Subject: Table-top butter churn

Hello,

We run dairy courses and a shop for people who keep a cow or a few goats. Our customers keep asking for a traditional wooden plunger churn that stands on the kitchen table and is worked by hand. We'd like you to design one. We expect to sell 1,000 a year and can pay about €130 each, ex works.

A batch is 2 litres of cream, and the vessel should be no more than half full with it. The plunger needs a stroke of at least 200 mm. People work it at 40 to 60 strokes a minute for up to an hour, pushing and pulling with up to 50 N. The other hand steadies the churn, and afterwards lifts it to pour off the buttermilk. Whatever that hand holds must carry a 200 N lift. Empty, the churn should weigh no more than 2.2 kg.

The vessel has to be covered while churning. The cover must stay put, and cream that splashes or climbs out should run back in. For emptying and washing, everything that gets in the way must come out by hand, without tools.

It is scalded with water at 90 °C before use and kept in a dairy at 5 °C. Our customers don't mind soaking it overnight first, but after that it must not leak. No metal may touch the cream, and everything that does touch it must comply with Regulation (EC) 1935/2004.

We send it out assembled, plunger down, in our standard carton, which measures 250 × 250 × 600 mm inside.

Kind regards,
Marta

## Design

**What the batch and the carton fix**

Two litres at half full means at least 4 litres to the brim. Height follows from the stroke: 32 mm up to the floor's top, 15 mm of plunger head, 200 mm of stroke and 18 mm of lid inside the mouth make 265 mm. I take 322 mm, which gives 257 mm of stroke.

The foot is 200 mm across and the wall leans in 5° a side, so the bore falls from 170 mm at the floor to 120 mm at the mouth. That holds 4.8 litres, and 2 litres fill it to 41%.

Load cases:
- 50 N up and down on the plunger
- 200 N upward on the handle, three times the weight of a brim-full churn: (1.9 + 4.8) kg × 9.81 = 66 N
- 100 N on the floor, from cream and hand
- swelling of the wood, which loads the hoops

**A vessel that tightens itself**

| Choice | Taken | Rejected | Why it loses |
|---|---|---|---|
| Vessel | Straight staves in hoops | Turned from solid | A 200 × 200 × 322 mm block is 12.9 litres of wood for a 1.9 litre wall, and a thick block splits as it dries |
| Stave | Straight | Bent, as in a barrel | Every stave must be steamed; the price rules it out |
| Taper | Narrow end up | Wide end up | With a batch in (38 N), a push at the lid's hole tips it at about 9 N instead of 12 N |
| Bottom | Loose in a groove | Glued to the staves | The disc is 178 mm across; 1% of swelling is 1.8 mm, which tears a glue line |
| Handle | One piece with its stave | Screwed on | Screws through a wet 12 mm wall invite leaks and metal in the cream |
| Plunger joint | Shoulder, glue and wooden peg | Screw from below | Metal in the cream |

Twelve staves of 28.75° and a handle stave of 15° close the ring. Every joint face points at the axis, so neighbours meet over the full 12 mm.

**Hoops that hold by the taper**

Driving a hoop down by 1 mm calls for 2π × tan 5° = 0.55 mm more length, so it pulls tight and shuts every joint. The slope of 0.087 is well below the friction of steel on wood, so the hoop stays. When the tub dries, a small nail at each hoop's upper edge stops it creeping up.

The hoops are 19 × 1.5 mm, centred 53, 228 and 302 mm above the foot. The middle one passes behind the grip, where the lift acts. I estimate 1 kN of pull per hoop at 2 mm of drive, which puts 1,000 / 19.6 mm² = 51 MPa of shear in the 5 mm rivet.

Soaking may raise the pull to an estimated 2.5 kN, and a 1 mm strip bears only about 3 kN at the rivet. At 1.5 mm it bears 4.5 kN. The stiffer strip hardly pulls harder, because the wood gives most of the way: of the 1.1 mm that 2 mm of drive calls for, a 1 mm strip stretches 0.14 mm and a 1.5 mm strip 0.09 mm. That adds 5% and makes 2.6 kN. The rivet is the weaker part, at 19.6 mm² × about 200 MPa = 3.9 kN, 1.5 times the pull.

The rivet's inner head would hold the hoop off the wood, so one stave, the lap stave, has beds 1.3 mm deep for the three heads. The nails go 8.5 mm into the wall and stop 3.5 mm short of the cream.

On a plain wall, a dribble of buttermilk could run from the mouth straight to the top hoop. A drip groove 4 mm wide and 2 mm deep therefore runs round the staves, 5 mm below the mouth, and the top hoop sits low enough to leave room for it. The cutter that rounds the croze's root cuts the groove too.

**Sealing the bottom without glue**

The 14 mm bottom is bevelled 20° on both faces to a rounded nose. It sits 3 mm deep in a groove of the same section, the croze, which leaves 9 mm of wall. The hoops wedge the rim in and soaking closes the rest.

**A handle that belongs to the wall**

The grip stands 35 mm proud, with an opening 79 mm long and 22.5 mm deep. The upper arm is 24 mm high and 20 mm wide. If it took the whole lift alone, it would see 200 N × 30 mm / 1,860 mm³ = 3.2 MPa across the grain; beech splits at about 7 MPa. From there the load passes through the joints: 3 hoops × 1 kN × 2 faces × 0.3 friction = 1.8 kN.

**Plunger and lid**

The head is a 110 mm disc with twelve 12 mm holes. It passes the mouth with 4.8 mm all round. Pushing goes through the rod's shoulder; pulling goes through the peg, at 50 N / (2 × 28.3 mm²) = 0.9 MPa. The rod is 494 mm long, so 185 mm stands above the lid at the lowest point for the hand.

The lid lies loose. Its dish falls 27 mm to the rod's hole, and cream drains through a gap of 1.25 mm all round. A straight step, 114 mm across and 12 mm deep, locates it. With 2 mm of play the step would bind at under 2% of swelling, so I give it 5.7 mm, which allows 5%.

**Wood where it earns its weight, and how each piece is made**

Beech throughout would bring the churn to about 2.5 kg, over the limit. Wall and bottom are therefore spruce, and the harder beech goes into the handle stave, the lid and the plunger's head. All wood stays bare.

| Piece | Material | Process at 1,000 churns a year | What it asks of the shape |
|---|---|---|---|
| 11 staves, 1 lap stave | Spruce | Sawn, routed in two set-ups | Straight, one pattern, round roots in croze and drip groove |
| Handle stave | Beech | Hollowed, crozed and grooved on edge, then routed from both faces | Radii in the inside corners |
| Bottom | Spruce, quarter-sawn | Routed round, bevelled from both faces | Both faces alike |
| 3 hoops | Galvanised steel DX51D | Laser-cut, rolled to a cone, drilled | One width and thickness; no dies |
| Lid | Beech, quarter-sawn | Routed round, turned in two chuckings | The step serves as second grip |
| Rod | Oak | Dowel, turned and cross-drilled | Square shoulder |
| Head | Beech | Routed and drilled from board | One drill size for the flow holes |
| Peg | Beech | Sawn from dowel | Plain 6 × 68 mm |

Bought: three 5 × 6 mm flat-head rivets and three 1.2 × 10 mm nails.

**Raising the tub**

1. Thread the middle hoop through the handle's opening and rivet it there, since the opening is closed. Rivet the other two hoops on their own.
2. Slip the lower hoop over the handle stave's foot and set the bottom in its croze.
3. Bring the other staves up inside the two slack hoops, the lap stave last, and tilt each foot onto the bottom's rim.
4. Drive both hoops down, then the top hoop.
5. Drill each nail's pilot against its hoop's edge, where driving has left it, and drive the nails.
6. Glue rod into head, drill both together and glue in the peg. Drop the plunger in and slide the lid over the rod.

**Check against the brief**

The lid's catch, which I ask for in the row on the cover, is still missing from the model below. It holds up the release, and so do the costing, the soaked lid's fit, the stave ends at the croze, the pouring test in the row on metal and the pull to be measured on soaked hoops.

| Target | Verdict |
|---|---|
| 2 litres, at most half full | Met: 4.8 litres to the brim |
| Stroke 200 mm | Met: 257 mm |
| 50 N both ways, for an hour at a time | Stresses are under 1 MPa in peg, shoulder and head, and in the floor under 100 N (50 N × 55 mm / 5,600 mm³ = 0.5 MPa); glue life to be tested |
| 200 N lift | Arm at 3.2 MPa; the joints rely on the estimated hoop pull; to be tested |
| 2.2 kg | Met as drawn: 1.9 kg (staves 0.93, bottom 0.14, hoops 0.37, lid 0.25, plunger 0.21). That leaves 0.3 kg for the lid's catch; to be weighed with it |
| Carton 250 × 250 × 600 mm | Met: 217 × 200 × 526 mm, handle included |
| Cover stays put | Missed: the lid weighs 0.25 kg × 9.81 = 2.5 N, and the plunger can pull up on it with 50 N. It needs a wooden catch that opens by hand and holds that pull, to be tested with the plunger knocking against the lid. Still to be worked out is what it grips, as the tub has no ledge for it and the lid shifts and swells |
| Splashes run back | Met for what lands in the dish. Not shown for what creeps out between lid and mouth: to be tested at 60 strokes a minute, and if any runs down the outside, mouth and lid seat must slope inward |
| Comes apart without tools | Lid and plunger lift out dry. Soaked, it isn't shown: the lid's step has room for 5%, and flat-sawn beech can swell about 8%. The lid must be quarter-sawn (about 4%) and tried on a soaked tub |
| No leak after soaking | To be tested |
| 5 to 90 °C | To be tested, above all the plunger's glue |
| No metal in the cream | Met inside the tub: 3.5 mm of wood in front of the nails. Outside, a dribble that gets past the drip groove reaches the top hoop when buttermilk is poured off. There the target counts as missed until pouring, and standing the tub up again, shows that the groove stops it |
| (EC) 1935/2004 | To be tested; bare wood and one food-safe glue keep the list short |
| €130 | Not costed, which must be done with the catch included before release; straight staves of one pattern, plain galvanised hoops and no dies serve it |

Trade-offs I accept, except for the lid that lifts off, the squeeze on the stave ends and, until it is measured, the pull of soaked hoops:
- The lid can shift 2.8 mm each way, and a plunger pulled hard against it lifts it off.
- The rod can lean about 6° in its loose hole with the plunger down, and more near the top of the stroke.
- The croze lies 18.5 mm below the lower hoop's edge, so the stave ends must carry the squeeze in bending. Whether the 9 mm left there can do so with a swollen bottom is still to be worked out; if not, the lower hoop must move down.
- Soaked hoops may reach an estimated 2.6 kN, while the rivet bears about 3.9 kN. A hoop that bursts during scalding lets out water at 90 °C, so the pull must be measured on a soaked tub. If it comes out higher, strip and rivet must grow with it; each 0.5 mm of strip adds 0.12 kg.
- The top nail sits 10 mm from the stave's end and 3 mm below the drip groove, hence the pilot.
- Routing takes an estimated 3.6 minutes a stave. A moulder would be quicker.
- A tub that has stood dry must be soaked again.

design.py (build123d, millimetres) builds the pieces and their assembly, and ends with product, the parts list, where each made piece names the folder of its shop programs. Its other words: bodies: what moves as one, the first standing still; joins: how the copies of a body hold; joints: a tree, each at 0 in the pose drawn; holds_by: the pair that keeps a setting, or hand, or load; stops: copies that meet at the end of a range; order: each copy with the way it comes from, and how far; show: about six seconds of the product at work; set: formed after fitting; along: threaded on before the wire is fixed; carries: the load of its use; yearly: how many are made in a year; spec: the ratings, loads, sizes and flows of such a product.

FILE: design.py
"""Wooden plunger butter churn: a hooped tub of staves, a dished lid and a dasher."""
from math import acos, atan, cos, degrees, radians, sin, tan

from build123d import *


# Tub
FOOT_R = 100
HEIGHT = 322
TAPER = 5  # degrees a side
SLOPE = tan(radians(TAPER))
WALL = 12
STAVES = 12  # beside the handle stave
HANDLE_SPAN = 15  # degrees of the ring that the handle stave takes
STAVE_SPAN = (360 - HANDLE_SPAN) / STAVES
HANDLE_AT = 180  # degrees round the tub
STAVE_AT = [HANDLE_AT + HANDLE_SPAN / 2 + (k + 0.5) * STAVE_SPAN for k in range(STAVES)]
LAP_STAVE_AT = STAVE_AT.pop(1)  # the stave under the hoops' laps
DRIP_Z, DRIP_R = 317, 2  # half-round groove outside, between the mouth and the top hoop

# Bottom, and the croze that has the section of its rim
BOTTOM_T = 14  # quarter-sawn, so that it swells least
CROZE_Z = 25
CROZE_DEPTH = 3
NOSE_R = 2
RIM_BEVEL = 20  # degrees on each face
BOTTOM_R = FOOT_R - SLOPE * CROZE_Z - WALL + CROZE_DEPTH

# Handle: heights along its stave, depths out from the wall
GRIP_OUT = 35
GRIP_TOP, GRIP_KNEE, GRIP_END = 286, 192, 136
CORNER_R, KNEE_R, SWEEP_R = 14, 25, 110
ROOT_R = 3  # where the arm meets the wall
EYE_OUT, EYE_LOW, EYE_TOP = 22.5, 183, 262
EYE_R, EYE_CORNER_R = 13, 6
GRIP_CHAMFER = 1.5
RUN_OUT = 2  # the chamfer fades away this far off the wall

# Hoops
HOOP_Z = {"Lower hoop": 53, "Middle hoop": 228, "Top hoop": 302}
HOOP_W = 19
HOOP_T = 1.5
HOOP_GRIP = 0.02  # drawn just bearing; driving it 2 mm on pulls about 1 kN, and squeezes joints and croze 0.2 further in
HOOP_LIFT = 21  # how far a slack hoop hangs above its place while the tub is raised; the handle allows 23
LAP_AT = 232  # degrees round the tub
LAP = 8.5  # degrees from the rivet to each end of the strip
LAP_RISE = HOOP_T + 0.05  # the inner end lies on the wood, the outer on it; the rivet shuts the 0.05
LAP_H = LAP_RISE + HOOP_T
RAMP_R = 20  # the bend onto the lap
HOOP_CLIP = 2.5  # corners of the outer end
RIVET_D, RIVET_HOLE = 5, 5.2  # flat-head solid rivet 5 x 6
RIVET_HEAD_D, RIVET_HEAD_H = 9.5, 1  # its own head, inside the hoop
TAIL_D, TAIL_H = 8, 1  # its tail, hammered flat on the outside
BED_W, BED_L, BED_DEPTH = 12, 18, 1.3  # takes the rivet's head wherever the driven hoop stops
NAIL_D, NAIL_HEAD_D = 1.2, 2.4
NAIL_L, NAIL_POINT = 10, 2
PILOT_D, PILOT_DEPTH = 1, 6  # drilled in the hooped tub, against the edge of each hoop where driving has left it

# Lid: heights from the tub's mouth
LID_R, LID_SEAT_R = 86, 81
LID_H, LID_EDGE_H = 19, 17
LAND_R, DISH_R = 81, 76  # the flat of the rim
DISH_CURVE = 150
SEAT_EDGE_R, DISH_EDGE_R = 2, 6  # the lower edge is rounded, and the dish blends into the rim
DISH_DEPTH = 27
LID_HOLE = 23.5  # the rod stays free when wet, and air and splashed cream pass it
STEP_R, STEP_H = 57, 12  # straight, so that the rod can't lever it out; free in the mouth until it has swollen 5%
STEP_TIP_R, LID_DEPTH = 54, 18  # the lead-in under the step

# Dasher: heights from its underside
ROD_D, ROD_L, ROD_CHAMFER = 21, 494, 1
HEAD_D, HEAD_T, HEAD_EDGE_R = 110, 15, 2
FLOW_D, HOLE_CHAMFER = 12, 0.5
FLOW_RINGS = [(23, 4, 45), (40, 8, 22.5)]  # radius, holes and first angle
TENON_D = 15  # goes through the head and ends flush, so that the head's whole face lands on the bottom
GLUE_GAP = 0.1  # on the diameter
PEG_D, PEG_L = 6, 68  # plain dowel, from the head's rim along its grain and through the tenon
PEG_HOLE, PEG_DEPTH = PEG_D + GLUE_GAP, PEG_L + 2  # blind; drilled through head and tenon together
PEG_PLACE = Pos(HEAD_D / 2, 0, HEAD_T / 2) * Rot(0, 90, 0)
FLOOR_Z = CROZE_Z + BOTTOM_T / 2
STROKE = HEIGHT - LID_DEPTH - FLOOR_Z - HEAD_T

UP = (Align.CENTER, Align.CENTER, Align.MIN)
DOWN = (Align.CENTER, Align.CENTER, Align.MAX)


def tub_r(z):
    return FOOT_R - SLOPE * z


def stave_seat(span):
    """Where a stave stands on the tub's +x side. Its two outer edges lie in its own YZ plane."""
    chord = cos(radians(span / 2))
    return Pos(FOOT_R * chord, 0, 0) * Rot(0, -degrees(atan(SLOPE * chord)), 0)


def on_wall(angle, z):
    """A place on the tub's outside: z points out of the wall, x down it."""
    return Rot(0, 0, angle) * Pos(tub_r(z) - HOOP_GRIP, 0, z) * Rot(0, 90 - TAPER, 0)


def rivet_place(z):
    return on_wall(LAP_AT, z)


def nail_place(z):
    """On the wall, at the upper edge of the hoop and the end of its lap."""
    return on_wall(LAP_AT + LAP, z) * Pos(-(HOOP_W + NAIL_D) / 2, 0, 0)


def bottom_section():
    """Half the bottom, at its height in the tub: two bevels meet in a round nose."""
    tip = BOTTOM_R - NOSE_R + NOSE_R / sin(radians(RIM_BEVEL))
    heel = tip - BOTTOM_T / 2 / tan(radians(RIM_BEVEL))
    low = FLOOR_Z - BOTTOM_T
    with BuildSketch() as section:
        Polygon((0, low), (heel, low), (tip, CROZE_Z), (heel, FLOOR_Z), (0, FLOOR_Z), align=None)
        fillet(section.vertices().sort_by(Axis.X)[-1], NOSE_R)
    return section.sketch


def make_bottom():
    with BuildPart() as bottom:
        with BuildSketch(Plane.XZ):
            with Locations((0, -CROZE_Z)):
                add(bottom_section())
        revolve(axis=Axis.Z)
    return bottom.part


def make_stave(span=STAVE_SPAN):
    """A slice of the wall: both joint faces point at the tub's axis."""
    joint = Plane(stave_seat(span).inverse() * Rot(0, 0, -span / 2) * Plane.XZ.location)
    with BuildPart() as stave:
        with BuildSketch(joint):
            Polygon((FOOT_R - WALL, 0), (FOOT_R, 0), (tub_r(HEIGHT), HEIGHT), (tub_r(HEIGHT) - WALL, HEIGHT), align=None)
            add(bottom_section(), mode=Mode.SUBTRACT)  # croze
            with Locations((tub_r(DRIP_Z), DRIP_Z)):
                Circle(DRIP_R, mode=Mode.SUBTRACT)  # drip groove
        revolve(axis=Axis(joint.origin, joint.y_dir), revolution_arc=span)
    return stave.part


def on_lap_stave(place):
    """The same place by each hoop, as planes of the lap stave."""
    stave = Rot(0, 0, LAP_STAVE_AT) * stave_seat(STAVE_SPAN)
    return [Plane(stave.inverse() * place(z)) for z in HOOP_Z.values()]


def make_lap_stave():
    with BuildPart() as stave:
        add(make_stave())
        with BuildSketch(*[Plane(bed.origin, x_dir=(0, 0, 1), z_dir=(1, 0, 0)) for bed in on_lap_stave(rivet_place)]):
            SlotOverall(BED_L, BED_W)
        extrude(amount=BED_DEPTH, both=True, mode=Mode.SUBTRACT)
        with Locations(*on_lap_stave(nail_place)):
            Hole(PILOT_D / 2, PILOT_DEPTH)
    return stave.part


def handle_corners(wall=0):
    """Corners (out, along, radius) of the handle and of its eye, on a wall whose face stands at x = wall."""
    end = GRIP_END + wall * (GRIP_KNEE - GRIP_END) / GRIP_OUT
    grip = [(wall, end, SWEEP_R), (GRIP_OUT, GRIP_KNEE, KNEE_R), (GRIP_OUT, GRIP_TOP, CORNER_R), (wall, GRIP_TOP, ROOT_R)]
    eye = [(wall, EYE_LOW, EYE_R), (wall, EYE_TOP, ROOT_R), (EYE_OUT, EYE_TOP, EYE_R), (EYE_OUT, EYE_LOW, EYE_CORNER_R)]
    return grip, eye


def handle_outline(wall=0):
    grip, eye = handle_corners(wall)
    with BuildSketch() as outline:
        Polygon((-WALL, 0), (wall, 0), *[corner[:2] for corner in grip], (wall, HEIGHT), (-WALL, HEIGHT), align=None)
        Polygon(*[corner[:2] for corner in reversed(eye)], align=None, mode=Mode.SUBTRACT)
        for out, along, radius in grip + eye:
            fillet(outline.vertices().sort_by_distance((out, along))[0], radius)
    return outline.sketch


def cheek(side):
    """A side face of the handle, +1 or -1 along y: it rises square from the stave's edge."""
    edge = stave_seat(HANDLE_SPAN).inverse() * Rot(0, 0, side * HANDLE_SPAN / 2)
    foot, top = ((edge * Pos(tub_r(z), 0, z)).position for z in (0, HEIGHT))
    return Plane(foot, x_dir=(1, 0, 0), z_dir=(top - foot).cross(Vector(side, 0, 0)))


def make_handle_stave():
    with BuildPart() as stave:
        with BuildSketch(Plane.XZ):
            add(handle_outline(RUN_OUT))
        extrude(amount=GRIP_OUT, both=True)
        for side in (1, -1):
            split(bisect_by=cheek(side), keep=Keep.BOTTOM)
            chamfer(stave.faces().filter_by(cheek(side)).edges(), GRIP_CHAMFER)
        with BuildSketch(Plane.XZ):
            add(handle_outline())
            split(bisect_by=Plane.YZ)
        extrude(amount=GRIP_OUT, both=True, mode=Mode.INTERSECT)
        add(make_stave(HANDLE_SPAN))
    return stave.part


def hoop_ramp(r):
    """Angle and straight length of the ramp on which a hoop of radius r climbs onto its own inner end."""
    angle = acos((r - RAMP_R) / (r + LAP_RISE - RAMP_R))
    return degrees(angle), (r - RAMP_R) * tan(angle)


def make_hoop(z):
    """A strip rolled to the tub's cone, with its lap on +x."""
    r = tub_r(z) - HOOP_GRIP
    ramp, straight = hoop_ramp(r)
    bend = Vector(r + LAP_RISE - RAMP_R, 0).rotate(Axis.Z, -LAP)
    with BuildSketch(Plane.XZ) as strip:
        Rectangle(HOOP_T, HOOP_W, rotation=TAPER, align=(Align.MIN, Align.CENTER))

    def section(angle, radius):
        return Rot(0, 0, angle) * Pos(radius, 0, 0) * strip.sketch.face()

    with BuildPart() as hoop:
        revolve(section(-LAP, r + LAP_RISE), Axis.Z, 2 * LAP)  # outer end
        chamfer(hoop.edges().group_by(SortBy.LENGTH)[0].sort_by(Axis.Y)[-2:], HOOP_CLIP)
        revolve(section(-LAP, r + LAP_RISE), Axis(bend, (0, 0, -1)), ramp)
        extrude(section(-LAP - ramp, r), straight, dir=Vector(0, 1).rotate(Axis.Z, -LAP - ramp))
        revolve(section(-LAP, r), Axis.Z, 360 - ramp)  # the turn that bears on every stave
        with Locations(Pos(r, 0, 0) * Rot(0, 90 - TAPER, 0)):
            Hole(RIVET_HOLE / 2, depth=2 * LAP_H)
    return hoop.part


def make_lower_hoop():
    return make_hoop(HOOP_Z["Lower hoop"])


def make_middle_hoop():
    return make_hoop(HOOP_Z["Middle hoop"])


def make_top_hoop():
    return make_hoop(HOOP_Z["Top hoop"])


def make_rivet():
    """As set, with the hoop's inside at z = 0."""
    with BuildPart() as rivet:
        Cylinder(RIVET_HEAD_D / 2, RIVET_HEAD_H, align=DOWN)
        Cylinder(RIVET_D / 2, LAP_H, align=UP)  # setting swells the shank to fill its hole
        with Locations((0, 0, LAP_H)):
            Cylinder(TAIL_D / 2, TAIL_H, align=UP)
        fillet(rivet.edges().sort_by(Axis.Z)[-1], TAIL_H / 2)
    return rivet.part


def make_hoop_nail():
    with BuildPart() as nail:
        Sphere(NAIL_HEAD_D / 2, arc_size1=0, align=UP)
        Cylinder(NAIL_D / 2, NAIL_L - NAIL_POINT, align=DOWN)
        with Locations((0, 0, -NAIL_L)):
            Cone(NAIL_D / 10, NAIL_D / 2, NAIL_POINT, align=UP)
    return nail.part


def lid_section():
    hole = LID_HOLE / 2
    with BuildSketch() as section:
        with BuildLine():
            outside = Polyline((hole, LID_H - DISH_DEPTH), (hole, -LID_DEPTH), (STEP_TIP_R, -LID_DEPTH), (STEP_R, -STEP_H),
                               (STEP_R, 0), (LID_SEAT_R, 0), (LID_R, LID_EDGE_H), (LAND_R, LID_H), (DISH_R, LID_H))
            RadiusArc(outside @ 1, outside @ 0, DISH_CURVE)  # the dish drains to the hole
        make_face()
        fillet(section.vertices().sort_by_distance((LID_SEAT_R, 0))[0], SEAT_EDGE_R)
        fillet(section.vertices().sort_by_distance((DISH_R, LID_H))[0], DISH_EDGE_R)
    return section.sketch


def make_lid():
    with BuildPart() as lid:
        with BuildSketch(Plane.XZ):
            add(lid_section())
        revolve(axis=Axis.Z)
    return lid.part


def make_dasher_rod():
    with BuildPart() as rod:
        Cylinder((TENON_D - GLUE_GAP) / 2, HEAD_T, align=UP)
        with Locations((0, 0, HEAD_T)):
            Cylinder(ROD_D / 2, ROD_L - HEAD_T, align=UP)
        chamfer(rod.edges().sort_by(Axis.Z)[-1], ROD_CHAMFER)
        with Locations(PEG_PLACE):
            Hole(PEG_HOLE / 2, PEG_DEPTH)
    return rod.part


def make_dasher_head():
    with BuildPart() as head:
        Cylinder(HEAD_D / 2, HEAD_T, align=UP)
        fillet(head.edges().filter_by(GeomType.CIRCLE), HEAD_EDGE_R)
        for ring in FLOW_RINGS:
            with PolarLocations(*ring):
                Hole(FLOW_D / 2)
        chamfer([edge for face in head.faces().filter_by(Plane.XY) for hole in face.inner_wires() for edge in hole.edges()], HOLE_CHAMFER)
        with Locations((0, 0, HEAD_T)):
            CounterSinkHole(TENON_D / 2, TENON_D / 2 + HOLE_CHAMFER, counter_sink_angle=90)
        with Locations(PEG_PLACE):
            Hole(PEG_HOLE / 2, PEG_DEPTH)
    return head.part


def make_peg():
    with BuildPart() as peg:
        Cylinder(PEG_D / 2, PEG_L, align=DOWN)
    return peg.part


if __name__ == "__main__":
    stave, rivet, nail = make_stave(), make_rivet(), make_hoop_nail()
    assembly = Compound(children=[
        Pos(0, 0, CROZE_Z) * make_bottom(),  # Bottom-1
        *[Rot(0, 0, angle) * stave_seat(STAVE_SPAN) * stave for angle in STAVE_AT],  # Stave
        Rot(0, 0, LAP_STAVE_AT) * stave_seat(STAVE_SPAN) * make_lap_stave(),  # Lap stave-1
        Rot(0, 0, HANDLE_AT) * stave_seat(HANDLE_SPAN) * make_handle_stave(),  # Handle stave-1
        Pos(0, 0, HOOP_Z["Lower hoop"]) * Rot(0, 0, LAP_AT) * make_lower_hoop(),  # Lower hoop-1
        Pos(0, 0, HOOP_Z["Middle hoop"]) * Rot(0, 0, LAP_AT) * make_middle_hoop(),  # Middle hoop-1
        Pos(0, 0, HOOP_Z["Top hoop"]) * Rot(0, 0, LAP_AT) * make_top_hoop(),  # Top hoop-1
        *[rivet_place(z) * rivet for z in HOOP_Z.values()],  # Rivet
        *[nail_place(z) * Pos(0, 0, HOOP_T) * nail for z in HOOP_Z.values()],  # Hoop nail
        Pos(0, 0, HEIGHT) * make_lid(),  # Lid-1
        Pos(0, 0, FLOOR_Z) * make_dasher_rod(),  # Dasher rod-1
        Pos(0, 0, FLOOR_Z) * make_dasher_head(),  # Dasher head-1
        Pos(0, 0, FLOOR_Z) * PEG_PLACE * make_peg(),  # Peg-1
    ])


def outward(angle, length=1):
    return list(Plane(on_wall(angle, 0)).z_dir * length)


def slack(angle):
    """Where a slack hoop hangs, from its place: high, and drawn over to one side."""
    return list(Vector(SLOPE * HOOP_LIFT, 0, HOOP_LIFT).rotate(Axis.Z, angle))


def raise_stave(name, angle):
    """The stave comes up inside two slack hoops, and its foot is tilted onto the bottom's rim."""
    way = [Vector(CROZE_DEPTH, 0, 0), Vector(SLOPE / cos(radians(STAVE_SPAN / 2)), 0, -1) * HEIGHT]
    return {"put": [name], "path": [list(move.rotate(Axis.Z, angle)) for move in way],
            "aside": dict.fromkeys(["Lower hoop-1", "Rivet-1", "Middle hoop-1", "Rivet-2"], slack(angle))}


RING = {f"Stave-{k}": angle for k, angle in enumerate(STAVE_AT, 1)} | {"Lap stave-1": LAP_STAVE_AT}
HOOP_STEEL = {"material": "galvanised steel DX51D", "finish": "zinc steel"}

product = {
    "name": "Wooden plunger butter churn, 5 litres",
    "yearly": 1000,
    "pieces": {
        "Stave": {"folder": "stave", "material": "spruce", "finish": "spruce"},
        "Lap stave": {"folder": "lap_stave", "material": "spruce", "finish": "spruce"},
        "Handle stave": {"folder": "handle_stave", "material": "beech", "finish": "beech"},
        "Bottom": {"folder": "bottom", "material": "spruce", "finish": "spruce"},
        "Lower hoop": {"folder": "lower_hoop", **HOOP_STEEL},
        "Middle hoop": {"folder": "middle_hoop", **HOOP_STEEL},
        "Top hoop": {"folder": "top_hoop", **HOOP_STEEL},
        "Lid": {"folder": "lid", "material": "beech", "finish": "beech"},
        "Dasher rod": {"folder": "dasher_rod", "material": "oak", "finish": "oak"},
        "Dasher head": {"folder": "dasher_head", "material": "beech", "finish": "beech"},
        "Peg": {"folder": "peg", "material": "beech", "finish": "beech"},
        "Rivet": {"bought": "solid rivet 5 x 6, flat head 9.5, soft steel", "material": "mild steel", "finish": "blackened steel", "grams": 1.5, "set": True},
        "Hoop nail": {"bought": "nail 1.2 x 10, round head 2.4, zinc-plated steel", "material": "zinc steel", "finish": "zinc steel", "grams": 0.1},
    },
    "bodies": {"tub": ["Bottom-1"], "dasher": ["Dasher rod-1", "Dasher head-1", "Peg-1"]},
    "joins": [
        # Shoulder and peg carry the head; waterproof, food-safe glue keeps the peg in and the cream out
        ["Dasher head-1", "Dasher rod-1", "glue"],
        ["Peg-1", "Dasher rod-1", "glue"],
        ["Peg-1", "Dasher head-1", "glue"],
        *[[f"Rivet-{k}", f"{hoop}-1", "stake"] for k, hoop in enumerate(HOOP_Z, 1)],
        *[["Lid-1", name, "rests"] for name in ("Handle stave-1", *RING)],  # lid and dasher lift right out, to fill and empty the tub
    ],
    # The lid's hole guides loosely: the rod can also lean some 6 degrees, until the head meets the wall
    "joints": [{"name": "plunge", "type": "turn-slide", "on": "tub", "moves": "dasher", "at": [0, 0, HEIGHT - LID_DEPTH], "axis": [0, 0, 1],
                "range": [0, STROKE], "holds_by": "hand"}],
    "stops": [{"joint": "plunge.slide", "at": 0, "between": ["Dasher head-1", "Bottom-1"]},
              {"joint": "plunge.slide", "at": STROKE, "between": ["Dasher head-1", "Lid-1"]}],  # pulled further, it takes the lid off
    "order": [
        # All three hoops are riveted on the anvil's horn, the middle one with the loose handle stave hanging on it
        {"put": ["Middle hoop-1"]},
        {"put": ["Handle stave-1"], "along": "Middle hoop-1"},
        {"put": ["Rivet-2"], "from": outward(LAP_AT, -1), "travel": 15},
        {"group": "lower hoop", "steps": [{"put": ["Lower hoop-1"]}, {"put": ["Rivet-1"], "from": outward(LAP_AT, -1), "travel": 15}]},
        {"put": ["@lower hoop"], "path": [[-10, 0, 0], [0, 0, -80]]},  # over the handle stave's foot
        {"put": ["Bottom-1"], "from": [1, 0, 0], "travel": 30},  # it lies on the raising block
        # The staves are raised inside these two hoops, which hang high and slack and are then driven down
        *[raise_stave(name, angle) for name, angle in RING.items()],
        {"group": "top hoop", "steps": [{"put": ["Top hoop-1"]}, {"put": ["Rivet-3"], "from": outward(LAP_AT, -1), "travel": 15}]},
        {"put": ["@top hoop"], "from": slack(LAP_AT), "travel": 50},
        # Only now are the pilots drilled: each nail goes in against the edge of its driven hoop
        {"put": ["Hoop nail-1", "Hoop nail-2", "Hoop nail-3"], "from": outward(LAP_AT + LAP), "travel": 20},
        # The peg's hole is drilled when the rod is in the head, so the rod may go in at any angle
        {"group": "dasher", "steps": [{"put": ["Dasher head-1"]},
                                      {"put": ["Dasher rod-1"], "from": [0, 0, 1], "travel": 30},
                                      {"put": ["Peg-1"], "from": [1, 0, 0], "travel": 80}]},
        {"put": ["@dasher"], "from": [0, 0, 1], "travel": HEIGHT},
        {"put": ["Lid-1"], "from": [0, 0, 1], "travel": ROD_L / 2},
    ],
    "show": [{"move": {"plunge.slide": lift, "plunge.turn": twist}, "seconds": 0.75}
             for lift, twist in [(150, 0), (0, 45), (150, 45), (0, 90), (150, 90), (0, 45), (150, 45), (0, 0)]],
    "carries": [{"on": ["Bottom-1"], "newtons": 100}],  # a full tub and the hand's push
    "spec": {"size": [None, 2 * FOOT_R, FLOOR_Z + ROD_L], "grams": 1900, "use": "indoor, wet, food", "celsius": [5, 90],  # scalded before use
             "flows": [{"of": "cream", "bar": 0, "in": [ROD_D, 0, HEIGHT], "out": [ROD_D, 0, HEIGHT / 2]}],  # splashes, from the dish back into the tub
             "loads": [{"on": "Handle stave-1", "newtons": 200, "way": [0, 0, 1], "at": [-108, 0, 230]},
                       {"joint": "plunge.slide", "newtons": 50}]},
}
